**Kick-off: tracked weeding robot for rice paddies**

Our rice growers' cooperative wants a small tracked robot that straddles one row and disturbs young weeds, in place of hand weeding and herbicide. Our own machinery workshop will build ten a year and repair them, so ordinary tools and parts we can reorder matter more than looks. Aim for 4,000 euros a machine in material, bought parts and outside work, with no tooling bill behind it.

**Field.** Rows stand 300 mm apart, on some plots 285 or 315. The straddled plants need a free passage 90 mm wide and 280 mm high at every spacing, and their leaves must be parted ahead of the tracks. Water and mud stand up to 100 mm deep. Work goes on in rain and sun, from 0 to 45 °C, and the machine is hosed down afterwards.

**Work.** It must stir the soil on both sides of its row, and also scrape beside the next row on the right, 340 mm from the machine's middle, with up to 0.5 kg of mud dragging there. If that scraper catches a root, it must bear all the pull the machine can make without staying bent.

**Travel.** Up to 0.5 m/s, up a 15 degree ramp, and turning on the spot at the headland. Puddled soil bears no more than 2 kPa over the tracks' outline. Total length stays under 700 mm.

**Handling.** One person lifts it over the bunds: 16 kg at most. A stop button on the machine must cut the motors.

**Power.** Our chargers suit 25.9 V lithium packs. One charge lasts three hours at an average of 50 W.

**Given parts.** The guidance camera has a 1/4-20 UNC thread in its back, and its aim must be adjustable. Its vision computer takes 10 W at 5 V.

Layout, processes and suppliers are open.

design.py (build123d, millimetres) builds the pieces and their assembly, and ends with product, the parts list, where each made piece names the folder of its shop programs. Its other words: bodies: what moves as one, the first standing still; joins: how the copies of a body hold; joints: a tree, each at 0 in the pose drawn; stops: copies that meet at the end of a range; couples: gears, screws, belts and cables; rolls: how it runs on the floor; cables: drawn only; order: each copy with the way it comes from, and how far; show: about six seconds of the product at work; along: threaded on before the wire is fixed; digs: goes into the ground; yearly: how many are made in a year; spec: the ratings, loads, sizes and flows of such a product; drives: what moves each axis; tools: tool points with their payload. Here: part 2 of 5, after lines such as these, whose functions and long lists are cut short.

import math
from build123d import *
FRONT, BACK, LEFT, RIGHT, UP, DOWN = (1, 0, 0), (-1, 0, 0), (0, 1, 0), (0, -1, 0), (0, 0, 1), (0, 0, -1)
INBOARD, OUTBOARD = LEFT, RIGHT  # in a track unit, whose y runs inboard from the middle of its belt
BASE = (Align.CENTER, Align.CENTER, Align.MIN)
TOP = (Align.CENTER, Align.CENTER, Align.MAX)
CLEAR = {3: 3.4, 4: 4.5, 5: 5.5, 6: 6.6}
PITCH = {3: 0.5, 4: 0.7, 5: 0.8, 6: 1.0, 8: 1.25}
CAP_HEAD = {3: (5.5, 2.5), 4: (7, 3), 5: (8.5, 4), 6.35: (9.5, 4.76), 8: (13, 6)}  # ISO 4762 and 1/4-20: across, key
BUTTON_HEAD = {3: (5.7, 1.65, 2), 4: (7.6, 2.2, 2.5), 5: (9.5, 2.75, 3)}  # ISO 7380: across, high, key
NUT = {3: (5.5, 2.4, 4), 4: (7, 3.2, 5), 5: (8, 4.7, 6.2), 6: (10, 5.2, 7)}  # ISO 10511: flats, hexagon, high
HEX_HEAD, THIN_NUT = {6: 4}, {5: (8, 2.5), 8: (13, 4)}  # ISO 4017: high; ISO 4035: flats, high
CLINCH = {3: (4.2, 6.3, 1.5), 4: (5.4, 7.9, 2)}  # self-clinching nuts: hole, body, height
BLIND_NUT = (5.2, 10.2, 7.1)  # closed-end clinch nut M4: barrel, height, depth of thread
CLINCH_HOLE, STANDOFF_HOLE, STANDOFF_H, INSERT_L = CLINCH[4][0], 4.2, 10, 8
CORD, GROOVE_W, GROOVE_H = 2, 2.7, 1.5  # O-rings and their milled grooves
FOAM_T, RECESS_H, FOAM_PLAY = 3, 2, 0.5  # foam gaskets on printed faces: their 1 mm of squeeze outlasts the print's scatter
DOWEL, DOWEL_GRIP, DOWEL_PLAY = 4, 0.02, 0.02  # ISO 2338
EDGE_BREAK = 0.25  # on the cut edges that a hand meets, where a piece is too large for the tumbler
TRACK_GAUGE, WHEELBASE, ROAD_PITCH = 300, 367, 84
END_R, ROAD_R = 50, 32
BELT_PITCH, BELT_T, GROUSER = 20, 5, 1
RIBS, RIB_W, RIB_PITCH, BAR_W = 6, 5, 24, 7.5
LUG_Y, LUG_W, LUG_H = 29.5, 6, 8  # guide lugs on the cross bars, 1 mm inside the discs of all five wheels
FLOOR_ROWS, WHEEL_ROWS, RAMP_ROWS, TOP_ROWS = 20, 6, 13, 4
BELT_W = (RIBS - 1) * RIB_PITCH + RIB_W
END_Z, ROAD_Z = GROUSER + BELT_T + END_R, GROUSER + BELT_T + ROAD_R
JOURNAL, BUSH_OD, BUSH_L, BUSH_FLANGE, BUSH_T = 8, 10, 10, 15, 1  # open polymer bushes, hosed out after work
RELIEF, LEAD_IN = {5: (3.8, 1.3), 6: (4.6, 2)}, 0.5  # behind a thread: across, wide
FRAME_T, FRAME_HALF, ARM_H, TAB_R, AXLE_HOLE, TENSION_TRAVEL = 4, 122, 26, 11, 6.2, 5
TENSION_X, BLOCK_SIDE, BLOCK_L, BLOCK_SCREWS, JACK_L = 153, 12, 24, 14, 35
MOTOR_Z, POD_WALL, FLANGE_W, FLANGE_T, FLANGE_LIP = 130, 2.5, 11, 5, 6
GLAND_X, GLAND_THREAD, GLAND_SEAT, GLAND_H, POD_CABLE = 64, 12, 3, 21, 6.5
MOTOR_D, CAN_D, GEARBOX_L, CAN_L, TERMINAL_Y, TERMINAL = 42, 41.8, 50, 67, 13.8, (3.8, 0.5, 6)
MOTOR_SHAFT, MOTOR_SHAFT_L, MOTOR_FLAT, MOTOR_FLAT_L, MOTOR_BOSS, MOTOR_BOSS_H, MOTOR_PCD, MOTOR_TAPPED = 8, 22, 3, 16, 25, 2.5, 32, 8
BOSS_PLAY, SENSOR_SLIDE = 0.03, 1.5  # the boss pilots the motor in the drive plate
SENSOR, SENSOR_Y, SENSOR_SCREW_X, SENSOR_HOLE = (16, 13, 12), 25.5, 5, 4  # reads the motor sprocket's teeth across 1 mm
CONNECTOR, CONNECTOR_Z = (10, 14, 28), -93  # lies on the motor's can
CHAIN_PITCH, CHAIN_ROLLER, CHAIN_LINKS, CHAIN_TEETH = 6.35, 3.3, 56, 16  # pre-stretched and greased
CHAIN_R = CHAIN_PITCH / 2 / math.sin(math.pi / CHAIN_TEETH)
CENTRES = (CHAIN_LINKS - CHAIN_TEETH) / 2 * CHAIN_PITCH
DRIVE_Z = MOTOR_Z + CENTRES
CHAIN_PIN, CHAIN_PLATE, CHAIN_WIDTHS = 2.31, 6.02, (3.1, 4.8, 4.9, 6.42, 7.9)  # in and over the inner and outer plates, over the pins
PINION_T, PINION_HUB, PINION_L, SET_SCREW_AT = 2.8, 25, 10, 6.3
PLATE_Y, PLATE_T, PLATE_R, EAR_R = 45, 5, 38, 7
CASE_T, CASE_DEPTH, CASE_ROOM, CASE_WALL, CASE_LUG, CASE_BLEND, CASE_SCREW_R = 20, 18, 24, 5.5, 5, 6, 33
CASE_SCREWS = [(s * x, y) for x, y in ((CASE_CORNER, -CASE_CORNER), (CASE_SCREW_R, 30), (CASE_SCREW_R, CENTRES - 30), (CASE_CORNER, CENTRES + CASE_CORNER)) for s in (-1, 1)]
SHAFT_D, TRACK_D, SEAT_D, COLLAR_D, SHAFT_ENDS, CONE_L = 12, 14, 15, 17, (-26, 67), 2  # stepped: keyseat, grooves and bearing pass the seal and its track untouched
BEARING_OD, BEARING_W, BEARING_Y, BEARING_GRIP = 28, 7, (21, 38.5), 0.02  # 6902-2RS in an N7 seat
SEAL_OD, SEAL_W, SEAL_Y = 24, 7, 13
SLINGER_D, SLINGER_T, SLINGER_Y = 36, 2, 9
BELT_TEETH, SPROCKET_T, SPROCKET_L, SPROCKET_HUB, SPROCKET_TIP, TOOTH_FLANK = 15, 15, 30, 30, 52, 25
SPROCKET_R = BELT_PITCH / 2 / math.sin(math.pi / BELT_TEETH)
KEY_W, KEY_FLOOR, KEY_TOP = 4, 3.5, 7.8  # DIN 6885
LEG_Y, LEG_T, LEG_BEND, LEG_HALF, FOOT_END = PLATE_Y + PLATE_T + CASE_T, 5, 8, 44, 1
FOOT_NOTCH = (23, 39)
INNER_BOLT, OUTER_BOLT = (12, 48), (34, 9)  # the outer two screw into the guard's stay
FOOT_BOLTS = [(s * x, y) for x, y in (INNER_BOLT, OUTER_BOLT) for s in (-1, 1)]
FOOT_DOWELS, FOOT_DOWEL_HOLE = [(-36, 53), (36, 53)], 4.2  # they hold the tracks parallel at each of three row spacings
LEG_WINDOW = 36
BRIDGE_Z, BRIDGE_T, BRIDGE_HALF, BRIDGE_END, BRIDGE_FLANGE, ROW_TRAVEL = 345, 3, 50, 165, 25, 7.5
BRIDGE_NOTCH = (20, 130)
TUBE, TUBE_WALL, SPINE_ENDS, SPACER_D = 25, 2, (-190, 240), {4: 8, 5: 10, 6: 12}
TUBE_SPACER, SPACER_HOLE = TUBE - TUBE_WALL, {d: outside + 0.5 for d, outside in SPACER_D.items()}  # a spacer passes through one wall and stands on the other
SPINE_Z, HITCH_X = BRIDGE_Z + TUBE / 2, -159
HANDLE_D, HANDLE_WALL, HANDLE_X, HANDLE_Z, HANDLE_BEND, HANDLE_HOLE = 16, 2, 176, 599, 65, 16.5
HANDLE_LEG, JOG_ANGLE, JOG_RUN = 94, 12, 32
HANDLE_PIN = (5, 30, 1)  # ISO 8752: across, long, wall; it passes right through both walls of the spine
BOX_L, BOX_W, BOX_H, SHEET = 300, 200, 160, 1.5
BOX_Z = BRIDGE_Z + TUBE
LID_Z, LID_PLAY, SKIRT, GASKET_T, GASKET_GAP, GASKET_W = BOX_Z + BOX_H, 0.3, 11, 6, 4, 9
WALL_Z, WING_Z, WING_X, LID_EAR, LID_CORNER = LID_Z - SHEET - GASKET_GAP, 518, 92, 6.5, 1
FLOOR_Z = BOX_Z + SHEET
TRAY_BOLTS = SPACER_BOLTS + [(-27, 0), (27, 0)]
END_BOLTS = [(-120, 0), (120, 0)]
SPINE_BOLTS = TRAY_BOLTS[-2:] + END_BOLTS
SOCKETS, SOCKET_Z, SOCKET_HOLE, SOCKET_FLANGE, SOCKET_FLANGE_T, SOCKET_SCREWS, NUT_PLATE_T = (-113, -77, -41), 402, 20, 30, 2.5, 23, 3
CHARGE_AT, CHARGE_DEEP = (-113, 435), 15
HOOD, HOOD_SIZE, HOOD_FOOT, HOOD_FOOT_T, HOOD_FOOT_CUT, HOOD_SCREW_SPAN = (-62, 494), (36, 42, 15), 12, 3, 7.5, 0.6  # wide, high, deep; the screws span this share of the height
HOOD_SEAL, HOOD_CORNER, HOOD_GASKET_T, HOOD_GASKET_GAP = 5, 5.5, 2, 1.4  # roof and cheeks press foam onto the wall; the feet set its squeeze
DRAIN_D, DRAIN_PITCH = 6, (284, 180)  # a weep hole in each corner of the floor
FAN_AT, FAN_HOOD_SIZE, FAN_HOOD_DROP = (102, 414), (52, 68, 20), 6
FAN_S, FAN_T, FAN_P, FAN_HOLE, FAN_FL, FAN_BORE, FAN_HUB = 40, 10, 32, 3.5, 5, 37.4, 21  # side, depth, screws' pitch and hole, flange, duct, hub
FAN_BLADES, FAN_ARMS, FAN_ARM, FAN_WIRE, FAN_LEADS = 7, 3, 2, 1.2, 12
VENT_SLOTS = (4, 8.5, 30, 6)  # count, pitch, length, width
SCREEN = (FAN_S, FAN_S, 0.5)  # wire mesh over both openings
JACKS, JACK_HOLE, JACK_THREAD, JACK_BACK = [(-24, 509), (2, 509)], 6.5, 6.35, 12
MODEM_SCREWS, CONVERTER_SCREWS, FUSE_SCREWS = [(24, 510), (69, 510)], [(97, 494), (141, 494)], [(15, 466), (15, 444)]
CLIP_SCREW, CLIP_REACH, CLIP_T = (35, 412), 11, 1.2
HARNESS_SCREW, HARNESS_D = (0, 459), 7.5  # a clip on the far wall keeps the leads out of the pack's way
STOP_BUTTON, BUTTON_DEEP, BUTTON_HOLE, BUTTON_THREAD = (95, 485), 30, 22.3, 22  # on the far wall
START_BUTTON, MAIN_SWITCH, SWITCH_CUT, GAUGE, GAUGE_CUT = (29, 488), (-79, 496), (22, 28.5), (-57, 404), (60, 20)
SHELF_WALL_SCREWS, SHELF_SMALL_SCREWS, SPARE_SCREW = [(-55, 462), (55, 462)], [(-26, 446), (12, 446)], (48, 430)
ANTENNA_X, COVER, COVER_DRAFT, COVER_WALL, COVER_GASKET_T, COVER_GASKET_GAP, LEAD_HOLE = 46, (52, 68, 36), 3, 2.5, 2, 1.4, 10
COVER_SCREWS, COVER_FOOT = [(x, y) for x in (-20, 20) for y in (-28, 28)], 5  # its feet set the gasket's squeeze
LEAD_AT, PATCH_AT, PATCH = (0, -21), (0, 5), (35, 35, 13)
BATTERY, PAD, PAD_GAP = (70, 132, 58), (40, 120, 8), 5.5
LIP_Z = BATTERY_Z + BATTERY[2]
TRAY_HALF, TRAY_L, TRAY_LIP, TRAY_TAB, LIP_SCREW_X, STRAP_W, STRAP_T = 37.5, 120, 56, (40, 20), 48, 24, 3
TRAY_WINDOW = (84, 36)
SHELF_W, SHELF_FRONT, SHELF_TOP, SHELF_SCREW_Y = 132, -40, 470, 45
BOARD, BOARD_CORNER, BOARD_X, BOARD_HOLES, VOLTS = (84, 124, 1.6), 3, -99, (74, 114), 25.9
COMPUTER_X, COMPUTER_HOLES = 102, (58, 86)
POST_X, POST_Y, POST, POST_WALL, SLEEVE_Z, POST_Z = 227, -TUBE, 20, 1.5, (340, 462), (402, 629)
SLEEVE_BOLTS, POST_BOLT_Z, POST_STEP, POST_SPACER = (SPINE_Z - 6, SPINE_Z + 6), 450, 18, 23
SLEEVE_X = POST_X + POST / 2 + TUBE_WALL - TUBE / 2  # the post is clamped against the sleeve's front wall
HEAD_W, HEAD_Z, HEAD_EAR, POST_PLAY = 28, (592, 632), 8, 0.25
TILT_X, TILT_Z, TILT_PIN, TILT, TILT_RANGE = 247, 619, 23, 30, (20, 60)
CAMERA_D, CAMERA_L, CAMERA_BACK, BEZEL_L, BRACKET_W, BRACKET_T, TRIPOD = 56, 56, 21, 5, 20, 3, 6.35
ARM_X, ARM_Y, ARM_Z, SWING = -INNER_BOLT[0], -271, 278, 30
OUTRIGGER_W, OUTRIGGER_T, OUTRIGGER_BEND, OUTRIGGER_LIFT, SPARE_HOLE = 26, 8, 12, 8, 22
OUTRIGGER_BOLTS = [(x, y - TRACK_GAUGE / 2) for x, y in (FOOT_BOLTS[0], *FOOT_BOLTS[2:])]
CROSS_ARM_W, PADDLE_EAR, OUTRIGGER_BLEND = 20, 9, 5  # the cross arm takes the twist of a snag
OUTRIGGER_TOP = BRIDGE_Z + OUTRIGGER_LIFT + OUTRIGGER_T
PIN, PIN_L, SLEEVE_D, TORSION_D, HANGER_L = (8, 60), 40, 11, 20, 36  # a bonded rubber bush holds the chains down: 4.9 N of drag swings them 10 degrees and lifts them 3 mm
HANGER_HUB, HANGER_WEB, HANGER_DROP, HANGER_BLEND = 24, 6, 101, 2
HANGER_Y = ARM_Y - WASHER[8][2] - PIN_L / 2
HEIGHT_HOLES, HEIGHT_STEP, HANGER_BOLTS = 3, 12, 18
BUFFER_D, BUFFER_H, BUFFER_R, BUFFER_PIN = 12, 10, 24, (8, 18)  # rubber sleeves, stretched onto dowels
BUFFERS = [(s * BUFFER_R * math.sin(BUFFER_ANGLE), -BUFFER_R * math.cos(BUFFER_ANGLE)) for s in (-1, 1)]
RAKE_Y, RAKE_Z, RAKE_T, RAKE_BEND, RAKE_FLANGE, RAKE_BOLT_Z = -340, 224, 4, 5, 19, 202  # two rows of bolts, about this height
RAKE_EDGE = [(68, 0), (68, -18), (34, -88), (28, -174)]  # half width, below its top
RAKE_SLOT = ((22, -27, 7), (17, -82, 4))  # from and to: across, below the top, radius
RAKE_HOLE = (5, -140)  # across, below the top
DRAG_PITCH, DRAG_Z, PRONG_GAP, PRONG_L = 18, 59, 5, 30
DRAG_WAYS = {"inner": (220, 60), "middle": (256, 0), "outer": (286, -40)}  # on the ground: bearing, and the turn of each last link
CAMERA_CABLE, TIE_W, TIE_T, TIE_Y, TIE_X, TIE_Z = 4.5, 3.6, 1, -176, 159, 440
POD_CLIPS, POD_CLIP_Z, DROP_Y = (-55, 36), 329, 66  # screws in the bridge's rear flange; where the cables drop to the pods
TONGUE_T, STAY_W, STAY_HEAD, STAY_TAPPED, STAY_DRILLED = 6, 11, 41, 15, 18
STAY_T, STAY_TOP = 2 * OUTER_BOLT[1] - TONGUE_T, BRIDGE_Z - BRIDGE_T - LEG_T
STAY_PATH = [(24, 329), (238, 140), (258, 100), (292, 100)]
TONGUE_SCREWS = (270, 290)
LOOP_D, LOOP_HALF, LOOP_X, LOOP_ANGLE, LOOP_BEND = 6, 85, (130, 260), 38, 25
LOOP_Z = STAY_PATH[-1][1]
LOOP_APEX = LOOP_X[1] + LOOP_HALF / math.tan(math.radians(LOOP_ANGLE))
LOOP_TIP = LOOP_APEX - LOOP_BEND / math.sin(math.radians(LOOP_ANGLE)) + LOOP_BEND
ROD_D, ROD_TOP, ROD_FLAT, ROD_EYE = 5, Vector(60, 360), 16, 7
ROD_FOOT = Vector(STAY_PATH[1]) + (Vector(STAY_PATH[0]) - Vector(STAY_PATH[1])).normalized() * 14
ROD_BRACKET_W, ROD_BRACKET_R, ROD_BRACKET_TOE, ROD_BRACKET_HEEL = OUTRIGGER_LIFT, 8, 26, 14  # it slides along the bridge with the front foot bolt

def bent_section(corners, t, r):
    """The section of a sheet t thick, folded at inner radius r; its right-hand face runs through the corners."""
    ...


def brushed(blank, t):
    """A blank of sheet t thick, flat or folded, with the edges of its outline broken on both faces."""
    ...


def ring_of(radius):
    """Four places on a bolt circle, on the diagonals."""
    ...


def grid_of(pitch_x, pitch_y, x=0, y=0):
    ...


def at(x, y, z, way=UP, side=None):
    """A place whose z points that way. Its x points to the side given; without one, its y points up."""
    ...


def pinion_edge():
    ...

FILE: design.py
def make_tension_block():
    with BuildPart() as block:
        Box(BLOCK_SIDE, BLOCK_L, BLOCK_SIDE, align=BASE)
        with GridLocations(0, BLOCK_SCREWS, 1, 2):
            Hole(2)
        with Locations(at(0, 0, BLOCK_SIDE / 2, FRONT)):
            Hole(2.5)
    return block.part


def make_mud_slinger():  # stretched onto the shaft
    with BuildPart() as slinger:
        Cylinder(SLINGER_D / 2, SLINGER_T, align=BASE)
        Hole(SHAFT_D / 2 - 0.3)
    return slinger.part


# ---------------------------------------------------------------- legs, bridge, spine and handle

def make_leg():
    """Stands with its outboard face on y = 0 and the motor's axis on z = 0."""
    top = BRIDGE_Z - BRIDGE_T - MOTOR_Z
    with BuildPart() as leg:
        extrude(Plane.YZ * bent_section([(LEG_T, -PLATE_R), (LEG_T, top), (FOOT_END - LEG_Y, top)], LEG_T, LEG_BEND), LEG_HALF, both=True)
        with BuildSketch(Plane.XZ) as face:
            Polygon((-PLATE_R + 8, -PLATE_R + 6), (PLATE_R - 8, -PLATE_R + 6), (LEG_HALF, CENTRES / 2), (LEG_HALF, top), (-LEG_HALF, top), (-LEG_HALF, CENTRES / 2), align=None)
            fillet(face.vertices().group_by(Axis.Y)[0], 2 * CASE_LUG)
            with Locations((0, CENTRES / 2 - 5)):
                SlotCenterToCenter(CENTRES - 15, LEG_WINDOW, rotation=90, mode=Mode.SUBTRACT)
        extrude(amount=LEG_Y, both=True, mode=Mode.INTERSECT)
        with Locations(*[at(x, 0, z, INBOARD) for x, z in CASE_SCREWS]):
            Cylinder(CLEAR[4] / 2, LEG_T, align=BASE, mode=Mode.SUBTRACT)
        with BuildSketch(Plane.XY.offset(top)):
            with Locations((0, FOOT_NOTCH[1] - LEG_Y)):
                RectangleRounded(2 * FOOT_NOTCH[0], LEG_Y, LEG_T, align=(Align.CENTER, Align.MAX))
            with Locations(*[(x, y - LEG_Y) for x, y in FOOT_BOLTS]):
                Circle(CLEAR[6] / 2)
            with Locations(*[(x, y - LEG_Y) for x, y in FOOT_DOWELS]):
                Circle((DOWEL - DOWEL_GRIP) / 2)
        extrude(amount=-LEG_T, mode=Mode.SUBTRACT)
    return leg.part


def bridge_blank():
    """A channel; its top lies on z = 0."""
    with BuildPart() as bridge:
        extrude(Plane.XZ * bent_section([(BRIDGE_HALF, -BRIDGE_FLANGE), (BRIDGE_HALF, 0), (-BRIDGE_HALF, 0), (-BRIDGE_HALF, -BRIDGE_FLANGE)], BRIDGE_T, BRIDGE_T), BRIDGE_END, both=True)
        with BuildSketch():
            with PolarLocations(BRIDGE_NOTCH[1], 2, 90):
                RectangleRounded(BRIDGE_HALF, 2 * BRIDGE_NOTCH[0], LEG_T, align=(Align.MIN, Align.CENTER))
            with Locations(*[(x, s * (TRACK_GAUGE / 2 - y)) for x, y in FOOT_BOLTS for s in (-1, 1)]):
                SlotCenterToCenter(2 * ROW_TRAVEL, CLEAR[6], rotation=90)  # for the row spacing
            with Locations(*[(x, s * (TRACK_GAUGE / 2 - y)) for x, y in FOOT_DOWELS for s in (-1, 1)]), GridLocations(0, ROW_TRAVEL, 1, 3):
                Circle(FOOT_DOWEL_HOLE / 2)
            with Locations(*TRAY_BOLTS):
                Circle(CLEAR[5] / 2)
        extrude(amount=-BRIDGE_T, mode=Mode.SUBTRACT)
        with Locations(*[at(-BRIDGE_HALF, y, POD_CLIP_Z - BRIDGE_Z, BACK) for y in POD_CLIPS]):
            Cylinder(CLEAR[4] / 2, BRIDGE_T, align=TOP, mode=Mode.SUBTRACT)
    return bridge.part


def make_bridge():
    return brushed(bridge_blank(), BRIDGE_T)


def square_tube(side, wall):
    with BuildSketch() as section:
        Rectangle(side, side)
        Rectangle(side - 2 * wall, side - 2 * wall, mode=Mode.SUBTRACT)
    return section.sketch


def make_spine():
    with BuildPart() as spine:
        extrude(Plane.YZ.offset(SPINE_ENDS[0]) * square_tube(TUBE, TUBE_WALL), SPINE_ENDS[1] - SPINE_ENDS[0])
        chamfer(spine.faces().filter_by(Plane.YZ).edges(), EDGE_BREAK)
        with Locations(*SPINE_BOLTS):
            Hole(CLEAR[5] / 2)
            Cylinder(SPACER_HOLE[5] / 2, TUBE, align=BASE, mode=Mode.SUBTRACT)  # a spacer stands on the bottom wall
        with Locations((-HANDLE_X, 0), (HANDLE_X, 0)):
            Hole(HANDLE_HOLE / 2)
        with Locations(at(-HANDLE_X, 0, 0, LEFT), at(HANDLE_X, 0, 0, LEFT)):
            Hole(HANDLE_PIN[0] / 2)
        with Locations(*[at(SLEEVE_X, 0, z - SPINE_Z, LEFT) for z in SLEEVE_BOLTS]):
            Hole(CLEAR[4] / 2)
            Cylinder(SPACER_HOLE[4] / 2, TUBE, align=BASE, mode=Mode.SUBTRACT)
        with Locations(at(HITCH_X, 0, 0, LEFT)):
            Hole(CLEAR[6] / 2)
            Cylinder(SPACER_HOLE[6] / 2, TUBE, align=BASE, mode=Mode.SUBTRACT)
    return spine.part


def handle_corners():
    """The centre line from the rear foot to the front one; the feet stand on z = 0."""
    jog = math.radians(JOG_ANGLE)
    lead = HANDLE_BEND * math.tan(jog / 2)
    out, rise = (JOG_RUN + 2 * lead) * math.sin(jog), (JOG_RUN + 2 * lead) * math.cos(jog)
    half = [(HANDLE_X, 0), (HANDLE_X, HANDLE_LEG + lead), (HANDLE_X + out, HANDLE_LEG + lead + rise), (HANDLE_X + out, HANDLE_Z - BRIDGE_Z)]
    return [(-x, 0, z) for x, z in half] + [(x, 0, z) for x, z in half[::-1]]


def make_handle():
    with BuildPart() as handle:
        with BuildLine():
            FilletPolyline(*handle_corners(), radius=HANDLE_BEND)
        with BuildSketch():
            with Locations((-HANDLE_X, 0)):
                Circle(HANDLE_D / 2)
                Circle(HANDLE_D / 2 - HANDLE_WALL, mode=Mode.SUBTRACT)
        sweep()
        with Locations(*[at(s * HANDLE_X, 0, TUBE / 2, LEFT) for s in (-1, 1)]):
            Hole(HANDLE_PIN[0] / 2)
    return handle.part


# ---------------------------------------------------------------- control box

def socket_screws():
    return [p for x in SOCKETS for p in grid_of(SOCKET_SCREWS, SOCKET_SCREWS, x, SOCKET_Z)]


def hood_screws(size, middle=(0, 0)):
    return grid_of(size[0] + HOOD_FOOT + 2 * SHEET, round(HOOD_SCREW_SPAN * size[1]), *middle)


def box_body_blank():
    """Floor and long walls in one fold; the floor's underside lies on z = 0."""
    high, half = WALL_Z - BOX_Z, BOX_W / 2
    with BuildPart() as body:
        extrude(Plane.YZ * bent_section([(-half, high), (-half, 0), (half, 0), (half, high)], SHEET, SHEET), BOX_L / 2, both=True)
        with BuildSketch():
            with Locations(*TRAY_BOLTS, *END_BOLTS):
                Circle(CLEAR[5] / 2)
            with Locations(*grid_of(*COMPUTER_HOLES, COMPUTER_X)):
                Circle(STANDOFF_HOLE / 2)
            with GridLocations(*DRAIN_PITCH, 2, 2):
                Circle(DRAIN_D / 2)
        extrude(amount=SHEET, mode=Mode.SUBTRACT)
        with BuildSketch(Plane(at(0, -half, -BOX_Z, RIGHT))):
            for d, places in ((SOCKET_HOLE + 0.3, [(x, SOCKET_Z) for x in SOCKETS]), (BUTTON_HOLE, [CHARGE_AT]), (JACK_HOLE, JACKS), (CLEAR[3], socket_screws() + hood_screws(HOOD_SIZE, HOOD)),
                              (CLEAR[4], [*MODEM_SCREWS, *CONVERTER_SCREWS, *FUSE_SCREWS, CLIP_SCREW]), (CLINCH_HOLE, [(-WING_X, WING_Z), (WING_X, WING_Z)])):
                with Locations(*places):
                    Circle(d / 2)
            with Locations(HOOD), GridLocations(0, VENT_SLOTS[1], 1, VENT_SLOTS[0]):
                SlotOverall(*VENT_SLOTS[2:])
        extrude(amount=-SHEET, mode=Mode.SUBTRACT)
        with BuildSketch(Plane(at(0, half, -BOX_Z, RIGHT))):
            for d, places in ((BUTTON_HOLE, [STOP_BUTTON]), (FAN_BORE - 1, [FAN_AT]), (CLEAR[3], grid_of(FAN_P, FAN_P, *FAN_AT) + hood_screws(FAN_HOOD_SIZE, (FAN_AT[0], FAN_AT[1] - FAN_HOOD_DROP))),
                              (CLEAR[4], [HARNESS_SCREW]), (CLINCH_HOLE, [(-WING_X, WING_Z), (WING_X, WING_Z)])):
                with Locations(*places):
                    Circle(d / 2)
        extrude(amount=SHEET, mode=Mode.SUBTRACT)
    return body.part


def make_box_body():
    return brushed(box_body_blank(), SHEET)


def end_wall(rear):
    """Lies flat: x across the box, y up from the floor's underside."""
    with BuildPart() as wall:
        with BuildSketch() as face:
            with Locations((0, SHEET)):
                Rectangle(BOX_W - 2 * SHEET, WALL_Z - FLOOR_Z, align=(Align.CENTER, Align.MIN))
            fillet(face.vertices().group_by(Axis.Y)[0], SHEET)
            with Locations((0, -BOX_Z)):
                with Locations((0, WING_Z)):
                    Circle(CLINCH_HOLE / 2, mode=Mode.SUBTRACT)
                if rear:
                    with Locations(START_BUTTON):
                        Circle(BUTTON_HOLE / 2, mode=Mode.SUBTRACT)
                    with Locations(MAIN_SWITCH):
                        Rectangle(*SWITCH_CUT, mode=Mode.SUBTRACT)
                    with Locations(GAUGE):
                        Rectangle(*GAUGE_CUT, mode=Mode.SUBTRACT)
                    with Locations(*SHELF_WALL_SCREWS):
                        Circle(CLEAR[4] / 2, mode=Mode.SUBTRACT)
                    with Locations(*SHELF_SMALL_SCREWS, SPARE_SCREW):
                        Circle(CLEAR[3] / 2, mode=Mode.SUBTRACT)
        extrude(amount=SHEET)
    return wall.part


def make_rear_wall():
    return end_wall(True)


def make_front_wall():
    return end_wall(False)


def wing_screws():
    """Where the six lid screws cross the box's outer faces, and the way out."""
    return [(x, s * BOX_W / 2, way) for s, way in ((-1, RIGHT), (1, LEFT)) for x in (-WING_X, WING_X)] + [(-BOX_L / 2, 0, BACK), (BOX_L / 2, 0, FRONT)]


def lid_blank():
    """Its top lies on z = 0. The wing screws stay in the walls: the ears slide down over them, and the slots' ends set the gasket's squeeze."""
    x, y, fold = BOX_L / 2 + LID_PLAY + SHEET, BOX_W / 2 + LID_PLAY + SHEET, 2 * SHEET
    with BuildPart() as lid:
        extrude(Plane.YZ * bent_section([(y, -SKIRT), (y, 0), (-y, 0), (-y, -SKIRT)], SHEET, SHEET), x - fold - 1, both=True)
        extrude(Plane.XZ * bent_section([(x, -SKIRT), (x, 0), (-x, 0), (-x, -SKIRT)], SHEET, SHEET), y - fold - 1, both=True)
        with Locations(*[(0, s * (y - SHEET / 2), -fold - 1) for s in (-1, 1)]):
            Box(2 * x, SHEET, SKIRT - fold - 1, align=TOP)  # the long skirts close the corners
        with Locations(*[(s * (x - SHEET / 2), 0, -fold - 1) for s in (-1, 1)]):
            Box(SHEET, 2 * (y - SHEET - LID_PLAY), SKIRT - fold - 1, align=TOP)
        with Locations(*[at(a, b, WING_Z - LID_Z, way) * Pos(0, 0, LID_PLAY) for a, b, way in wing_screws()]):
            Cylinder(LID_EAR, SHEET, align=BASE)
            with Locations((0, 2 - CLEAR[4] / 2)):
                Cylinder(CLEAR[4] / 2, SHEET, align=BASE, mode=Mode.SUBTRACT)
                Box(CLEAR[4], LID_EAR, SHEET, align=(Align.CENTER, Align.MAX, Align.MIN), mode=Mode.SUBTRACT)
        ear_tips, _, skirt_corners, *_ = lid.edges().filter_by(lambda edge: math.isclose(edge.length, SHEET)).group_by(Axis.Z)
        fillet(ear_tips + skirt_corners, LID_CORNER)
        with Locations((ANTENNA_X, 0)):
            with Locations(*COVER_SCREWS):
                Hole(CLEAR[3] / 2)
            with Locations(LEAD_AT):
                Hole(LEAD_HOLE / 2)
    return lid.part


def make_lid():
    return brushed(lid_blank(), SHEET)


def make_lid_gasket():
    with BuildPart() as gasket:
        with BuildSketch():
            Rectangle(BOX_L + 2 * LID_PLAY, BOX_W + 2 * LID_PLAY)
            RectangleRounded(BOX_L - 2 * GASKET_W, BOX_W - 2 * GASKET_W, GASKET_T, mode=Mode.SUBTRACT)
        extrude(amount=GASKET_T)
    return gasket.part


def hood_edge(size):
    """The feet's corners are cut back, to pass the lid's ear."""
    with BuildSketch() as edge:
        Rectangle(size[0] + 2 * HOOD_FOOT, size[1])
        chamfer(edge.vertices(), HOOD_FOOT_CUT)
    return edge.sketch


def hood_room(size):
    """Under the roof and between the cheeks; it runs out below."""
    with BuildSketch() as room:
        with Locations((0, size[1] / 2 - HOOD_SEAL)):
            RectangleRounded(size[0] - 2 * SHEET, size[1] + HOOD_CORNER, HOOD_CORNER, align=(Align.CENTER, Align.MAX))
    return room.sketch


def hood_seat(size):
    """The width of the gasket's seat between the feet."""
    return size[0] + 2 * (HOOD_SEAL + FOAM_PLAY - SHEET)


def air_hood(size):
    """In one piece, open only below; its feet lie on z = 0."""
    with BuildPart() as hood:
        Box(*size, align=BASE)
        extrude(hood_edge(size), HOOD_FOOT_T)
        extrude(hood_room(size), size[2] - SHEET, mode=Mode.SUBTRACT)
        Box(hood_seat(size), size[1], HOOD_GASKET_GAP, align=BASE, mode=Mode.SUBTRACT)
        with Locations(*hood_screws(size)):
            Hole(CLEAR[3] / 2)
    return hood.part


def hood_gasket(size):
    with BuildPart() as gasket:
        Box(hood_seat(size) - 2 * FOAM_PLAY, size[1], HOOD_GASKET_T, align=BASE)
        extrude(hood_room(size), HOOD_GASKET_T, mode=Mode.SUBTRACT)
    return gasket.part


def make_vent_hood_gasket():
    return hood_gasket(HOOD_SIZE)


def make_fan_hood_gasket():
    return hood_gasket(FAN_HOOD_SIZE)


def make_vent_hood():
    return air_hood(HOOD_SIZE)


def make_fan_hood():
    return air_hood(FAN_HOOD_SIZE)


def make_socket_nut_plate():
    with BuildPart() as plate:
        with BuildSketch():
            RectangleRounded(SOCKETS[-1] - SOCKETS[0] + SOCKET_FLANGE + 2, SOCKET_FLANGE + 2, 3)
        extrude(amount=NUT_PLATE_T)
        with Locations(*[(x - SOCKETS[1], 0) for x in SOCKETS]):
            Hole(SOCKET_HOLE / 2 + 0.5)
            with GridLocations(SOCKET_SCREWS, SOCKET_SCREWS, 2, 2):
                Hole(1.5)
    return plate.part


def lip_screws():
    return [(-LIP_SCREW_X, 0), (LIP_SCREW_X, 0), (-LIP_SCREW_X, -SHELF_SCREW_Y), (-LIP_SCREW_X, SHELF_SCREW_Y)]


def make_battery_tray():
    high, tab = LIP_Z - FLOOR_Z, BATTERY[1] / 2 + 1 + SHEET
    with BuildPart() as tray:
        section = bent_section([(-TRAY_LIP, high - SHEET), (-TRAY_HALF, high - SHEET), (-TRAY_HALF, 0), (TRAY_HALF, 0), (TRAY_HALF, high - SHEET), (TRAY_LIP, high - SHEET)], SHEET, SHEET)
        extrude(Plane.XZ * section, TRAY_L / 2, both=True)
        extrude(Plane.YZ * bent_section([(-tab, TRAY_TAB[1]), (-tab, 0), (tab, 0), (tab, TRAY_TAB[1])], SHEET, SHEET), TRAY_TAB[0] / 2, both=True)
        with BuildSketch(Plane.YZ):  # the air reaches the pack's sides
            with Locations((0, high / 2)):
                RectangleRounded(*TRAY_WINDOW, 8)
        extrude(amount=TRAY_HALF + SHEET, both=True, mode=Mode.SUBTRACT)
        with Locations(*TRAY_BOLTS):
            Hole(CLEAR[5] / 2)
        with Locations(*lip_screws()):
            Hole(CLINCH_HOLE / 2)
    return tray.part


def make_battery_pad():
    with BuildPart() as pad:
        with BuildSketch():
            RectangleRounded(*PAD[:2], 3)
        extrude(amount=PAD[2])
    return pad.part


def make_battery_strap():
    with BuildPart() as strap:
        with BuildSketch():
            RectangleRounded(2 * TRAY_LIP, STRAP_W, 4)
        extrude(amount=STRAP_T)
        with Locations(*lip_screws()[:2]):
            Hole(CLEAR[4] / 2)
    return strap.part


def make_board_shelf():
    """Its underside lies on z = 0; x and y are the box's."""
    back = SHEET - BOX_L / 2
    with BuildPart() as shelf:
        extrude(Plane.XZ * bent_section([(back, SHELF_TOP - LIP_Z), (back, 0), (SHELF_FRONT, 0)], SHEET, SHEET), SHELF_W / 2, both=True)
        with BuildSketch():
            with Locations((-TRAY_LIP - 2, 0)):
                RectangleRounded(TRAY_LIP, STRAP_W + 4, 3, align=(Align.MIN, Align.CENTER))
            with Locations((BOARD_X - 4, 0)):
                RectangleRounded(BOARD_HOLES[0] - 20, BOARD_HOLES[1] - 20, 8)
            with Locations(*grid_of(*BOARD_HOLES, BOARD_X)):
                Circle(STANDOFF_HOLE / 2)
            with Locations(*lip_screws()[2:]):
                Circle(CLEAR[4] / 2)
        extrude(amount=SHEET, mode=Mode.SUBTRACT)
        with Locations(*[at(back, y, z - LIP_Z, FRONT) for y, z in SHELF_WALL_SCREWS]):
            Hole(CLINCH_HOLE / 2)
        with Locations(*[at(back, y, z - LIP_Z, FRONT) for y, z in SHELF_SMALL_SCREWS]):
            Hole(CLINCH[3][0] / 2)
    return shelf.part


def make_controller_board():
    with BuildPart() as board:
        with BuildSketch():
            RectangleRounded(*BOARD[:2], BOARD_CORNER)
        extrude(amount=BOARD[2])
        with GridLocations(*BOARD_HOLES, 2, 2):
            Hole(1.6)
    return board.part

def make_antenna_cover():
    with BuildPart() as cover:
        with BuildSketch():
            RectangleRounded(*COVER[:2], 4)
        extrude(amount=COVER[2], taper=COVER_DRAFT)
        fillet(cover.faces().sort_by(Axis.Z)[-1].edges(), 1.5)
        with BuildSketch():
            Rectangle(COVER[0] - 2 * COVER_WALL, COVER[1] - 2 * COVER_WALL)
        extrude(amount=COVER[2] - COVER_WALL, taper=COVER_DRAFT, mode=Mode.SUBTRACT)
        with Locations(*COVER_SCREWS):
            Cylinder(4.5, 12, align=BASE)
            Cylinder(COVER_FOOT / 2, COVER_GASKET_GAP, align=TOP)
            Cylinder(1.15, 18, mode=Mode.SUBTRACT)
    return cover.part


def make_cover_gasket():
    with BuildPart() as gasket:
        with BuildSketch():
            RectangleRounded(*COVER[:2], 4)
            RectangleRounded(COVER[0] - 10, COVER[1] - 10, 2, mode=Mode.SUBTRACT)
            with Locations(*COVER_SCREWS):
                Circle(5)
                Circle(COVER_FOOT / 2 + 0.2, mode=Mode.SUBTRACT)
        extrude(amount=COVER_GASKET_T)
    return gasket.part


# ---------------------------------------------------------------- camera post

def make_post_sleeve():
    with BuildPart() as sleeve:
        extrude(square_tube(TUBE, TUBE_WALL), SLEEVE_Z[1] - SLEEVE_Z[0])
        with Locations(*[at(0, 0, z - SLEEVE_Z[0], RIGHT) for z in SLEEVE_BOLTS], at(0, 0, POST_BOLT_Z - SLEEVE_Z[0], BACK)):
            Hole(CLEAR[4] / 2)
            Cylinder(SPACER_HOLE[4] / 2, TUBE, align=BASE, mode=Mode.SUBTRACT)
    return sleeve.part


def make_camera_post():
    with BuildPart() as post:
        extrude(square_tube(POST, POST_WALL), POST_Z[1] - POST_Z[0])
        with Locations(*[at(0, 0, POST_BOLT_Z - POST_Z[0] - k * POST_STEP, BACK) for k in range(HEIGHT_HOLES)]):
            Hole(CLEAR[4] / 2)
            Cylinder(SPACER_HOLE[4] / 2, POST, align=BASE, mode=Mode.SUBTRACT)  # the clamp's spacer presses on the front wall
        with Locations(at(TILT_X - TILT_PIN - POST_X, 0, TILT_Z - POST_Z[0], LEFT)):
            Hole(CLEAR[4] / 2)
    return post.part


def make_post_head():
    """The tilt axis crosses z = 0."""
    reach = TILT_X - POST_X
    with BuildPart() as head:
        with BuildSketch(Plane.XZ) as side:
            with Locations((-HEAD_W / 2, HEAD_Z[0] - TILT_Z)):
                Rectangle(HEAD_W, HEAD_Z[1] - HEAD_Z[0], align=Align.MIN)
            with Locations((reach / 2, 0)):
                SlotCenterToCenter(reach, 2 * HEAD_EAR)
            fillet([v for v in side.vertices() if abs(v.X) < HEAD_W / 2 + 0.01], 2)
        extrude(amount=HEAD_W / 2, both=True)
        with Locations((0, 0, POST_Z[1] - TILT_Z)):
            Box(POST + 2 * POST_PLAY, POST + 2 * POST_PLAY, HEAD_Z[1] - HEAD_Z[0], align=TOP, mode=Mode.SUBTRACT)
        with Locations(at(reach, 0, 0, LEFT), at(reach - TILT_PIN, 0, 0, LEFT)):
            Hole(CLEAR[4] / 2)
    return head.part


def make_camera_bracket():
    """Turns about y; the camera looks along x. The arc slot ends the tilt both ways."""
    cheek = POST_Y + HEAD_W / 2
    with BuildPart() as bracket:
        extrude(bent_section([(0, cheek), (CAMERA_BACK, cheek), (CAMERA_BACK, BRACKET_W / 2)], BRACKET_T, BRACKET_T), BRACKET_W / 2, both=True)
        with BuildSketch(Plane.XZ.offset(-cheek)) as tail:
            arc = Edge.make_circle(TILT_PIN, start_angle=180 + TILT_RANGE[0], end_angle=180 + TILT_RANGE[1])
            SlotArc(arc, 3 * CLEAR[4])
            Circle(BRACKET_W / 2)
            Polygon((0, 0), arc @ 0 + (-CLEAR[4], CLEAR[4], 0), arc @ 1 + (CLEAR[4], -CLEAR[4], 0), align=None)
            SlotArc(arc, CLEAR[4], mode=Mode.SUBTRACT)
        extrude(amount=-BRACKET_T)
        with Locations(at(0, 0, 0, LEFT)):
            Hole(CLEAR[4] / 2)
        with Locations(at(CAMERA_BACK, 0, 0, FRONT)):
            Hole(CLEAR[6] / 2)
    return bracket.part


# ---------------------------------------------------------------- chain arm

def outrigger_holes():
    return [(x - ARM_X, y - ARM_Y) for x, y in OUTRIGGER_BOLTS]


def make_outrigger():
    """The pivot lies on the origin, in the outer face."""
    top, half, bolts = OUTRIGGER_TOP - ARM_Z, OUTRIGGER_W / 2, outrigger_holes()
    with BuildPart() as bar:
        section = bent_section([(bolts[1][1], top), (0, top), (0, 0)], OUTRIGGER_T, OUTRIGGER_BEND)
        extrude(Plane.YZ * section, half, both=True)
        with BuildSketch(Plane.XY.offset(top)) as root:
            with Locations((0, bolts[0][1] + CROSS_ARM_W / 2)):
                Rectangle(OUTRIGGER_W, bolts[0][1] / 2, align=(Align.CENTER, Align.MAX))
            with Locations((-ARM_X, bolts[1][1])):
                SlotCenterToCenter(2 * OUTER_BOLT[0], CROSS_ARM_W)
            fillet([v for v in root.vertices() if abs(abs(v.X) - half) < 0.01 and v.Y > bolts[1][1] - CROSS_ARM_W], OUTRIGGER_BLEND)
        extrude(amount=-OUTRIGGER_T)
        with BuildSketch(Plane.XZ) as paddle:
            Rectangle(OUTRIGGER_W, 2 * PADDLE_EAR)
            for x, z in BUFFERS:
                SlotCenterPoint((x / 2, z / 2), (x, z), 2 * PADDLE_EAR)
            fillet([v for v in paddle.vertices() if abs(v.X) < half + 0.01 and v.Y < PADDLE_EAR - 0.01], OUTRIGGER_BLEND)
        extrude(amount=-OUTRIGGER_T)
        with Locations(at(0, 0, 0, LEFT)):
            Hole(PIN[0] / 2)
        with Locations(at(0, 0, SPARE_HOLE, LEFT)):
            Hole(AXLE_HOLE / 2)
        with Locations(*[at(x, 0, z, LEFT) for x, z in BUFFERS]):
            Hole((BUFFER_PIN[0] - DOWEL_GRIP) / 2)
        with Locations(*[(x, y, top) for x, y in bolts]):
            Hole(CLEAR[6] / 2)
    return bar.part


def height_holes():
    return [(s * HANGER_BOLTS / 2, RAKE_BOLT_Z - ARM_Z + (k - HEIGHT_HOLES / 2) * HEIGHT_STEP) for k in range(HEIGHT_HOLES + 1) for s in (-1, 1)]


def rake_holes():
    return grid_of(HANGER_BOLTS, HEIGHT_STEP, HANGER_Y - RAKE_Y, RAKE_BOLT_Z - RAKE_Z)


def make_arm_hanger():
    """Swings about x and hangs toward -y."""
    with BuildPart() as hanger:
        with Locations((0, -HANGER_DROP / 2)):
            Box(HANGER_L, HANGER_DROP, HANGER_WEB)
        Box(HANGER_L, HANGER_HUB, HANGER_HUB)
        fillet([e for e in hanger.edges().filter_by(Axis.X) if abs(e.center().Y + HANGER_HUB / 2) < 0.01 and abs(e.center().Z) < HANGER_WEB], HANGER_BLEND)
        with Locations(at(0, 0, 0, FRONT)):
            Hole((TORSION_D - BEARING_GRIP) / 2)
        with Locations(*height_holes()):
            Hole(CLEAR[4] / 2)
    return hanger.part


def make_chain_plate():
    """Lies flat with its top edge on y = 0; the flange folds up."""
    fold = RAKE_BEND + RAKE_T
    with BuildPart() as plate:
        with BuildSketch() as face:
            edge = [(RAKE_EDGE[0][0], -fold - 1), *RAKE_EDGE[1:]]
            Polygon(*[(-x, y) for x, y in edge], *edge[::-1], align=None)
            fillet(face.vertices().group_by(Axis.Y)[0], 5)
            (x0, y0, r0), (x1, y1, r1) = RAKE_SLOT
            for s in (-1, 1):
                a, b = Vector(s * x0, y0), Vector(s * x1, y1)
                lean = math.degrees(math.acos((r0 - r1) / (b - a).length))
                left, right = ((b - a).normalized().rotate(Axis.Z, k * lean) for k in (1, -1))
                Polygon(a + right * r0, b + right * r1, b + left * r1, a + left * r0, align=None, mode=Mode.SUBTRACT)
                for centre, r in ((a, r0), (b, r1)):
                    with Locations(centre):
                        Circle(r, mode=Mode.SUBTRACT)
            with Locations((0, RAKE_EDGE[-1][1])), GridLocations(DRAG_PITCH, 0, 2, 1):
                SlotOverall(2 * PRONG_L, PRONG_GAP, rotation=90, mode=Mode.SUBTRACT)
        extrude(amount=RAKE_T)
        extrude(Plane.YZ * bent_section([(-fold - 1, 0), (0, 0), (0, RAKE_FLANGE)], RAKE_T, RAKE_BEND), RAKE_EDGE[0][0], both=True)
        with Locations((0, RAKE_HOLE[1])):
            Hole(RAKE_HOLE[0] / 2)
        with Locations(*rake_holes()):
            Hole(CLEAR[4] / 2)
        with Locations((0, DRAG_Z - RAKE_Z)), GridLocations(DRAG_PITCH, 0, len(DRAG_WAYS), 1):
            Hole(CLEAR[5] / 2)
    return plate.part


# ---------------------------------------------------------------- plant guards

def guard_stay_blank():
    """Lies flat; the middle of its head's top is the origin."""
    path = [Vector(x, z - STAY_TOP) for x, z in STAY_PATH]
    with BuildPart() as blank:
        with BuildSketch() as face:
            with BuildLine():
                FilletPolyline(*path, radius=STAY_W)
                offset(amount=STAY_W / 2)
            make_face()
            Polygon((-STAY_HEAD, 0), (-STAY_HEAD, -STAY_W), (path[0].X, -STAY_W), (STAY_HEAD, -2 * STAY_W), (STAY_HEAD, 0), align=None)
            fillet([v for v in face.vertices() if v.Y < -1 and (abs(v.X - STAY_HEAD) < 0.01 or abs(v.Y + STAY_W) < 0.01)], 3)
        extrude(amount=STAY_T)
    return blank.part


def make_guard_stay():
    with BuildPart() as stay:
        add(guard_stay_blank())
        chamfer(stay.faces().filter_by(Plane.XY).edges(), EDGE_BREAK)
        with Locations(*[at(s * OUTER_BOLT[0], 0, STAY_T / 2, RIGHT) for s in (-1, 1)]):
            Cylinder(3, STAY_TAPPED, align=BASE, mode=Mode.SUBTRACT)
            Cylinder((6 - PITCH[6]) / 2, STAY_DRILLED, align=BASE, mode=Mode.SUBTRACT)
        with Locations((0, -STAY_TOP)), Locations(ROD_FOOT, *[(x, LOOP_Z) for x in TONGUE_SCREWS]):
            Hole(2)
    return stay.part


def make_guard_tongue():
    """The loop's wire crosses it at the origin."""
    back = LOOP_TIP - TONGUE_SCREWS[0] + STAY_W / 2 + 1
    with BuildPart() as tongue:
        with BuildSketch() as face:
            Rectangle(back, STAY_W, align=(Align.MAX, Align.CENTER))
            fillet(face.vertices(), 2)
            Circle(LOOP_D / 2 + 0.1, mode=Mode.SUBTRACT)
        extrude(amount=TONGUE_T)
        with Locations(*[(x - LOOP_TIP, 0) for x in TONGUE_SCREWS]):
            Hole(CLEAR[4] / 2)
    return tongue.part


def loop_corners():
    """The wire's centre line, its tip on the origin."""
    half = [(x - LOOP_TIP, -LOOP_HALF, 0) for x in LOOP_X]
    return [*half, (LOOP_APEX - LOOP_TIP, 0, 0), *[(x, -y, z) for x, y, z in half[::-1]]]


def make_guard_loop():
    with BuildPart() as loop:
        with BuildLine():
            FilletPolyline(*loop_corners(), radius=LOOP_BEND)
        with BuildSketch(Plane(loop_corners()[0], z_dir=FRONT)):
            Circle(LOOP_D / 2)
        sweep()
        chamfer(loop.edges().filter_by(GeomType.CIRCLE).group_by(Axis.X)[0], LEAD_IN)
    return loop.part


def rod_length():
    return (ROD_FOOT - ROD_TOP).length + 2 * ROD_EYE


def make_tie_rod():
    """Lies along x about the origin, its two eyes along y."""
    half, taper = rod_length() / 2, 1.2 * ROD_D
    with BuildPart() as rod:
        with BuildSketch(Plane.YZ):
            Circle(ROD_D / 2)
        extrude(amount=half - ROD_FLAT - taper)
        with BuildSketch(Plane.YZ.offset(half - ROD_FLAT - taper)):
            Circle(ROD_D / 2)
        with BuildSketch(Plane.YZ.offset(half - ROD_FLAT)):
            Rectangle(0.4 * ROD_D, 1.96 * ROD_D)
        loft()
        with BuildSketch(Plane.YZ.offset(half - ROD_FLAT)):
            Rectangle(0.4 * ROD_D, 1.96 * ROD_D)
        extrude(amount=ROD_FLAT)
        with Locations(at(half - ROD_EYE, 0, 0, LEFT)):
            Hole(CLEAR[4] / 2)
        mirror(about=Plane.YZ)
    return rod.part


def rod_bracket_blank():
    """Lies flat; it hooks over the bridge's front corner, which is its origin."""
    eye, w = ROD_TOP - Vector(BRIDGE_HALF, BRIDGE_Z), ROD_BRACKET_W
    with BuildPart() as blank:
        with BuildSketch() as face:
            Polygon((-ROD_BRACKET_TOE, 0), (0, 0), (0, -ROD_BRACKET_HEEL), (w, -ROD_BRACKET_HEEL), (w, w), (-ROD_BRACKET_TOE, w), align=None)
            fillet([v for v in face.vertices() if v.X * v.Y < 0], 2)
            with Locations((eye.X, eye.Y - w / 2)):
                SlotCenterToCenter(w, 2 * ROD_BRACKET_R, rotation=90)
            fillet([face.vertices().sort_by_distance(corner)[0] for corner in ((0, w, 0), (w, 0, 0))], 4)
        extrude(amount=STAY_T)
    return blank.part


def make_rod_bracket():
    with BuildPart() as bracket:
        add(rod_bracket_blank())
        with Locations(ROD_TOP - Vector(BRIDGE_HALF, BRIDGE_Z)):
            Hole(2)
        with Locations(at(OUTER_BOLT[0] - BRIDGE_HALF, 0, STAY_T / 2, LEFT)):
            Cylinder(CLEAR[6] / 2, ROD_BRACKET_W, align=BASE, mode=Mode.SUBTRACT)
    return bracket.part


# ---------------------------------------------------------------- bought: fasteners

def turned(*profile):
    """The solid of revolution about z through these radii and heights."""
    with BuildPart() as solid:
        with BuildSketch(Plane.XZ):
            Polygon(*profile, align=None)
        revolve(axis=Axis.Z)
    return solid.part


def hexagon(flats, z0, z1):
    with BuildPart() as prism:
        with BuildSketch(Plane.XY.offset(z0)):
            RegularPolygon(flats / 2, 6, major_radius=False)
        extrude(amount=z1 - z0)
    return prism.part


def shank(d, length):
    return [(d / 2, 0), (d / 2, 0.12 * d - length), (0.38 * d, -length), (0, -length)]


def make_ring(bore, outside, high):
    with BuildPart() as ring:
        Cylinder(outside / 2, high, align=BASE)
        Hole(bore / 2)
    return ring.part


def make_cap_screw(d, length):
    across, key = CAP_HEAD[d]
    with BuildPart() as screw:
        add(turned((0, d), (0.45 * across, d), (across / 2, 0.9 * d), (across / 2, 0), *shank(d, length)))
        add(hexagon(key, 0.45 * d, d), mode=Mode.SUBTRACT)
    return screw.part


def make_button_screw(d, length):
    across, high, key = BUTTON_HEAD[d]
    with BuildPart() as screw:
        with BuildSketch(Plane.XZ):
            with BuildLine():
                Polyline((across / 2, 0.15 * high), (across / 2, 0), *shank(d, length), (0, high), (0.6 * key + 0.1, high))
                RadiusArc((0.6 * key + 0.1, high), (across / 2, 0.15 * high), 0.6 * across)
            make_face()
        revolve(axis=Axis.Z)
        add(hexagon(key, 0.4 * high, high), mode=Mode.SUBTRACT)
    return screw.part


def make_hex_bolt(d, length):
    with BuildPart() as bolt:
        add(hexagon(NUT[d][0], 0, HEX_HEAD[d]))
        add(turned((0, 0), *shank(d, length)))
    return bolt.part


def make_set_screw(d, length):
    with BuildPart() as screw:
        add(turned((0, 0), *shank(d, length)))
        add(hexagon(d / 2, -d / 2, 0), mode=Mode.SUBTRACT)
    return screw.part


def make_tapping_screw():
    with BuildPart() as screw:
        add(turned((0, 2.4), (1.8, 2.4), (2.75, 1.3), (2.75, 0), (1.45, 0), (1.45, -7.2), (0.3, -9.5), (0, -9.5)))
        with Locations((0, 0, 2.4)), PolarLocations(0, 2, angular_range=180):
            Box(3, 0.7, 3, mode=Mode.SUBTRACT)
    return screw.part


def make_wing_screw():
    span, high, boss, lobe = 20, 10.5, 4.6, 3.3
    with BuildPart() as screw:
        add(turned((0, boss), (3.5, boss), (4, 0), *shank(4, 8)))
        with BuildSketch(Plane.XZ):
            with Locations((span / 2 - lobe, high - lobe)):
                Circle(lobe)
            Polygon((2, 1), (3.5, 1), (span / 2 - 0.7, high - 5.2), (span / 2 - 5.5, high - 1), (2, boss), align=None)
            mirror(about=Plane.YZ)
        extrude(amount=1, both=True)
    return screw.part


def make_spring_pin():
    d, length, wall = HANDLE_PIN
    with BuildPart() as pin:
        Cylinder(d / 2, length)
        chamfer(pin.edges().filter_by(GeomType.CIRCLE), wall / 2)
        Hole(d / 2 - wall)
        Box(0.6, d, length, align=(Align.CENTER, Align.MAX, Align.CENTER), mode=Mode.SUBTRACT)
    return pin.part


def make_dowel(d, length):
    r, c = d / 2, d / 10
    return turned((0, 0), (r - c, 0), (r, c), (r, length - c), (r - c, length), (0, length))


def make_nut(d, flats, high):
    with BuildPart() as nut:
        add(hexagon(flats, 0, high))
        Hole(d / 2)
    return nut.part


def make_lock_nut(d):
    flats, hex_h, high = NUT[d]
    with BuildPart() as nut:
        add(hexagon(flats, 0, hex_h))
        add(turned((0, hex_h), (0.47 * flats, hex_h), (0.47 * flats, high - 0.5), (0.4 * flats, high), (0, high)))
        Hole(d / 2)
    return nut.part


def make_insert(d):
    with BuildPart() as insert:
        Cylinder(d / 2 + 0.5, INSERT_L, align=TOP)
        Hole(d / 2)
    return insert.part


def make_clinch_nut(d):
    hole, body, high = CLINCH[d]
    return turned((d / 2, high), (body / 2, high), (body / 2, 0), (hole / 2, 0), (hole / 2, -0.9), (d / 2, -0.9))


def make_blind_nut():
    barrel, high, deep = BLIND_NUT
    with BuildPart() as nut:
        add(make_clinch_nut(4))
        Cylinder(barrel / 2, high, align=BASE)
        Cylinder(2, deep, align=BASE, mode=Mode.SUBTRACT)
    return nut.part


def make_key(length):
    with BuildPart() as key:
        with BuildSketch():
            SlotOverall(length, KEY_W)
        extrude(amount=KEY_W)
    return key.part


def make_circlip(groove, back, thick, inside):
    """DIN 471 on a shaft, DIN 472 in a bore; it thins toward its two lugs."""
    s = -1 if inside else 1
    with BuildPart() as clip:
        with BuildSketch():
            outer, inner = sorted((groove / 2, groove / 2 + s * 0.8 * back), reverse=True)
            with Locations((0, 0 if inside else 0.2 * back)):
                Circle(outer)
            with Locations((0, -0.2 * back if inside else 0)):
                Circle(inner, mode=Mode.SUBTRACT)
            with PolarLocations(groove / 2 + s * (0.8 * back + 0.05), 2, 270 - 22, 88):
                Circle(0.8 * back)
                Circle(0.36 * back, mode=Mode.SUBTRACT)
            Rectangle(0.6 * back, groove, align=(Align.CENTER, Align.MAX), mode=Mode.SUBTRACT)
        extrude(amount=thick)
    return clip.part


# ---------------------------------------------------------------- bought: drives and tracks

def belt_pins():
    """The hinge rods of one belt as x and z: along the floor, round the front wheel, up to the sprocket and back down."""
    r, heading = END_R + BELT_T / 2, 0
    front = [Vector((k - FLOOR_ROWS / 2) * BELT_PITCH, END_Z - r) for k in range(FLOOR_ROWS + 1)]
    floor, lead = front[1:-1], front[-1].X - WHEELBASE / 2
    for _ in range(WHEEL_ROWS):
        heading += 2 * math.degrees(math.atan(lead / r))
        front.append(front[-1] + Vector(BELT_PITCH, 0).rotate(Axis.Z, heading))
        lead = BELT_PITCH - lead
    top = [Vector(0, DRIVE_Z) + Vector(0, SPROCKET_R).rotate(Axis.Z, (k - TOP_ROWS / 2) * 360 / BELT_TEETH) for k in range(TOP_ROWS + 1)]
    ramp = [front[-1] + (top[0] - front[-1]) * k / RAMP_ROWS for k in range(1, RAMP_ROWS)]
    rise = front[FLOOR_ROWS:] + ramp
    return floor + rise + top + [Vector(-p.X, p.Y) for p in rise[::-1]]


def make_mesh_belt():
    """Rows of open grid, each hinged on the rod of the next; z is up, and the middle of the belt lies on y = 0."""
    ribs = [(k - (RIBS - 1) / 2) * RIB_PITCH for k in range(RIBS)]
    with BuildPart() as row:
        with BuildSketch(Plane.XZ):
            with Locations(((BAR_W - BELT_T) / 2, 0)):
                SlotOverall(BAR_W, BELT_T)
        extrude(amount=BELT_W / 2, both=True)
        with Locations(*[(0, y) for y in ribs]):
            Box(BELT_T + 0.4, RIB_W + 0.4, 2 * BELT_T, mode=Mode.SUBTRACT)
        with BuildSketch(*[Plane.XZ.offset(y) for y in ribs]):
            with Locations((BELT_PITCH, 0)):
                Rectangle(BELT_PITCH - BELT_T / 2 - 0.2, BELT_T, align=(Align.MAX, Align.CENTER))
                Circle(BELT_T / 2)
                Circle(1.15, mode=Mode.SUBTRACT)
        extrude(amount=RIB_W / 2, both=True)
        Cylinder(1, BELT_W, rotation=(90, 0, 0))
        with Locations((BELT_T / 2 + 0.2, 0, 0)):
            Box(1.5, BELT_W, BELT_T / 2 + GROUSER, align=(Align.MIN, Align.CENTER, Align.MAX))
        with Locations(*[((BAR_W - BELT_T) / 2, s * LUG_Y) for s in (-1, 1)]):
            Box(BELT_T, LUG_W, BELT_T / 2 + LUG_H, align=BASE)
    pins = belt_pins()
    places = [Location((p.X, 0, p.Y), (0, -math.degrees(math.atan2(q.Y - p.Y, q.X - p.X)), 0)) for p, q in zip(pins, pins[1:] + pins[:1])]
    return Part([place * row.part.solid() for place in places])


def make_roller_chain():  # ISO 606 04C-1
    inner_in, inner_out, outer_in, outer_out, over_pins = CHAIN_WIDTHS
    with BuildPart() as inner:
        with BuildSketch(Plane.XY.offset(inner_in / 2), Plane.XY.offset(-inner_out / 2)):
            SlotCenterToCenter(CHAIN_PITCH, CHAIN_PLATE)
        extrude(amount=(inner_out - inner_in) / 2)
        with GridLocations(CHAIN_PITCH, 0, 2, 1):
            Cylinder(CHAIN_ROLLER / 2, inner_in)
            Hole(CHAIN_PIN / 2 + 0.04)
    with BuildPart() as outer:
        with BuildSketch(Plane.XY.offset(outer_in / 2), Plane.XY.offset(-outer_out / 2)):
            SlotCenterToCenter(CHAIN_PITCH, CHAIN_PLATE)
        extrude(amount=(outer_out - outer_in) / 2)
        with GridLocations(CHAIN_PITCH, 0, 2, 1):
            Cylinder(CHAIN_PIN / 2, over_pins)
    half = [Vector(CHAIN_R, k * CHAIN_PITCH) for k in range((CHAIN_LINKS - CHAIN_TEETH) // 2)]
    half += [Vector(0, CENTRES) + Vector(CHAIN_R, 0).rotate(Axis.Z, k * 360 / CHAIN_TEETH) for k in range(CHAIN_TEETH // 2)]
    pins = half + [Vector(0, CENTRES) - p for p in half]
    places = [Location((p + q) / 2, (0, 0, math.degrees(math.atan2(q.Y - p.Y, q.X - p.X)))) for p, q in zip(pins, pins[1:] + pins[:1])]
    return Part([place * (inner, outer)[k % 2].part.solid() for k, place in enumerate(places)])


def make_shaft_sprocket():  # its set screw lies along x
    with BuildPart() as sprocket:
        extrude(pinion_edge(), PINION_T)
        Cylinder(PINION_HUB / 2, PINION_L, align=BASE)
        Hole(SHAFT_D / 2)
        Box(KEY_TOP, KEY_W, PINION_L, align=(Align.MIN, Align.CENTER, Align.MIN), mode=Mode.SUBTRACT)
        with Locations(at(0, 0, SET_SCREW_AT, FRONT)):
            Cylinder(2, PINION_HUB, align=BASE, mode=Mode.SUBTRACT)
    return sprocket.part


def make_gearbox():  # its face lies on z = 0
    r, boss, well = MOTOR_D / 2, (MOTOR_BOSS - BOSS_PLAY) / 2, MOTOR_SHAFT / 2 + 0.05
    with BuildPart() as gearbox:
        add(turned((0, -GEARBOX_L), (r, -GEARBOX_L), (r, -LEAD_IN), (r - LEAD_IN, 0), (boss, 0), (boss, MOTOR_BOSS_H - LEAD_IN), (boss - LEAD_IN, MOTOR_BOSS_H), (well, MOTOR_BOSS_H), (well, -MOTOR_TAPPED), (0, -MOTOR_TAPPED)))
        with Locations(*ring_of(MOTOR_PCD / 2)):
            Cylinder(2, MOTOR_TAPPED, align=TOP, mode=Mode.SUBTRACT)
    return gearbox.part


def make_motor():
    r, cap, end = CAN_D / 2, 6.7, -GEARBOX_L - CAN_L
    with BuildPart() as motor:
        add(turned((0, -GEARBOX_L), (r, -GEARBOX_L), (r, end + 1), (r - 1, end), (cap, end), (cap, end - 2), (0, end - 2)))
        with Locations(*[(0, s * TERMINAL_Y, end) for s in (-1, 1)]):
            Box(*TERMINAL, align=TOP)
    return motor.part


def make_tooth_sensor():  # it looks toward -y; slots set its gap
    with BuildPart() as sensor:
        with BuildSketch():
            RectangleRounded(*SENSOR[:2], 1.5)
            with GridLocations(2 * SENSOR_SCREW_X, 0, 2, 1):
                SlotCenterToCenter(2 * SENSOR_SLIDE, 3.2, rotation=90, mode=Mode.SUBTRACT)
        extrude(amount=SENSOR[2])
    return sensor.part


def make_pod_connector():  # plug and socket, mated
    with BuildPart() as connector:
        Box(*CONNECTOR)
        with Locations((0, CONNECTOR[1] / 2, CONNECTOR[2] / 4)):
            Box(4, 4, 8)  # the latch
    return connector.part


def make_motor_tie():  # round the can and the connector
    with BuildSketch() as bundle:
        Circle(CAN_D / 2)
        with Locations(((CAN_D + CONNECTOR[0]) / 2, 0)):
            Rectangle(*CONNECTOR[:2])
        make_hull()
    with BuildPart() as tie:
        with BuildSketch():
            add(offset(bundle.sketch, TIE_T, mode=Mode.PRIVATE))
            add(bundle.sketch, mode=Mode.SUBTRACT)
        extrude(amount=TIE_W / 2, both=True)
        with Locations((CAN_D / 2 + CONNECTOR[0], 0)):
            Box(4, 5, TIE_W + 2, align=(Align.MIN, Align.CENTER, Align.CENTER))
    return tie.part


def make_motor_shaft():
    with BuildPart() as shaft:
        with Locations((0, 0, MOTOR_SHAFT_L)):
            Cylinder(MOTOR_SHAFT / 2, MOTOR_SHAFT_L + MOTOR_TAPPED - 0.1, align=TOP)
        with Locations((MOTOR_FLAT, 0, MOTOR_SHAFT_L)):
            Box(MOTOR_SHAFT, MOTOR_SHAFT, MOTOR_FLAT_L, align=(Align.MIN, Align.CENTER, Align.MAX), mode=Mode.SUBTRACT)
    return shaft.part


def make_shaft_seal():  # DIN 3760 AS, its dust lip at z = 0
    r, outside = TRACK_D / 2, SEAL_OD / 2
    return turned((outside, 0), (outside, SEAL_W), (outside - 1.5, SEAL_W), (outside - 1.5, 2), (r + 2.2, 2), (r + 2.6, SEAL_W - 0.5), (r + 1.5, SEAL_W - 0.4),
                  (r - 0.2, 5), (r + 1.3, 1.8), (r, 0.7), (r, 0.3), (r + 1.5, 0))


def make_bush():
    c, end = 0.3, BUSH_T - BUSH_L
    return turned((JOURNAL / 2, BUSH_T - c), (JOURNAL / 2 + c, BUSH_T), (BUSH_FLANGE / 2, BUSH_T), (BUSH_FLANGE / 2, 0), (BUSH_OD / 2, 0),
                  (BUSH_OD / 2, 2 * c + end), (BUSH_OD / 2 - c, end), (JOURNAL / 2, end))


def make_o_ring(bore):
    with BuildPart() as ring:
        Torus((bore + CORD) / 2, CORD / 2)
    return ring.part


def make_cord(outline):  # an O-ring as it lies in its groove
    path = outline.face().outer_wire()
    with BuildPart() as cord:
        with BuildSketch(Plane(path @ 0, z_dir=path % 0)):
            Circle(CORD / 2)
        sweep(path=path)
    return cord.part


def make_gland():  # M12 x 1.5 with its sealing ring
    r = GLAND_THREAD / 2
    with BuildPart() as gland:
        add(turned((0, -8), (r, -8), (r, 0), (7.5, 0), (7.5, 1), (6.2, 1), (6.2, 14), (7.4, 14), (6.5, 19), (4.5, GLAND_H), (0, GLAND_H)))
        add(hexagon(15, 1, 5))
        add(hexagon(15, 8, 14))
        Hole(POD_CABLE / 2 + 0.05)
    return gland.part


def make_screen(holes=()):
    with BuildPart() as screen:
        with BuildSketch():
            RectangleRounded(*SCREEN[:2], 3)
            for hole in holes:
                with Locations(hole):
                    Circle(CLEAR[3] / 2, mode=Mode.SUBTRACT)
        extrude(amount=SCREEN[2])
    return screen.part


def make_fan_frame():  # it blows toward -z
    with BuildPart() as frame:
        with BuildSketch(Plane.XY, Plane.XY.offset(FAN_T - FAN_FL)):
            RectangleRounded(FAN_S, FAN_S, (FAN_S - FAN_P) * 0.42)
        extrude(amount=FAN_FL)
        with Locations((0, 0, FAN_T / 2)):
            Cylinder(FAN_S / 2 - 0.2, FAN_T)
            Cylinder(FAN_BORE / 2, FAN_T, mode=Mode.SUBTRACT)
        with Locations((0, 0, FAN_ARM / 2)):
            Cylinder(FAN_HUB / 2, FAN_ARM)  # motor's base, with the circuit board inside
        reach = (FAN_BORE + 1 - FAN_HUB) / 2 + 1
        for k in range(FAN_ARMS):
            with Locations(Location((0, 0, 0), (0, 0, 360 / FAN_ARMS * k - 90)) * Location((FAN_HUB / 2 - 1 + reach / 2, 0, FAN_ARM / 2))):
                Box(reach, 2 * FAN_WIRE + 1.4, FAN_ARM)
        with Locations(*[(x, y, FAN_T / 2) for x in (-FAN_P / 2, FAN_P / 2) for y in (-FAN_P / 2, FAN_P / 2)]):
            Cylinder(FAN_HOLE / 2, FAN_T, mode=Mode.SUBTRACT)
        with Locations((0, -FAN_HUB / 2 + 1 - FAN_S / 2, FAN_WIRE / 2)):
            Box(2 * FAN_WIRE + 0.1, FAN_S, FAN_WIRE + 0.1, mode=Mode.SUBTRACT)  # the leads' channel, out through the flange
    return frame.part
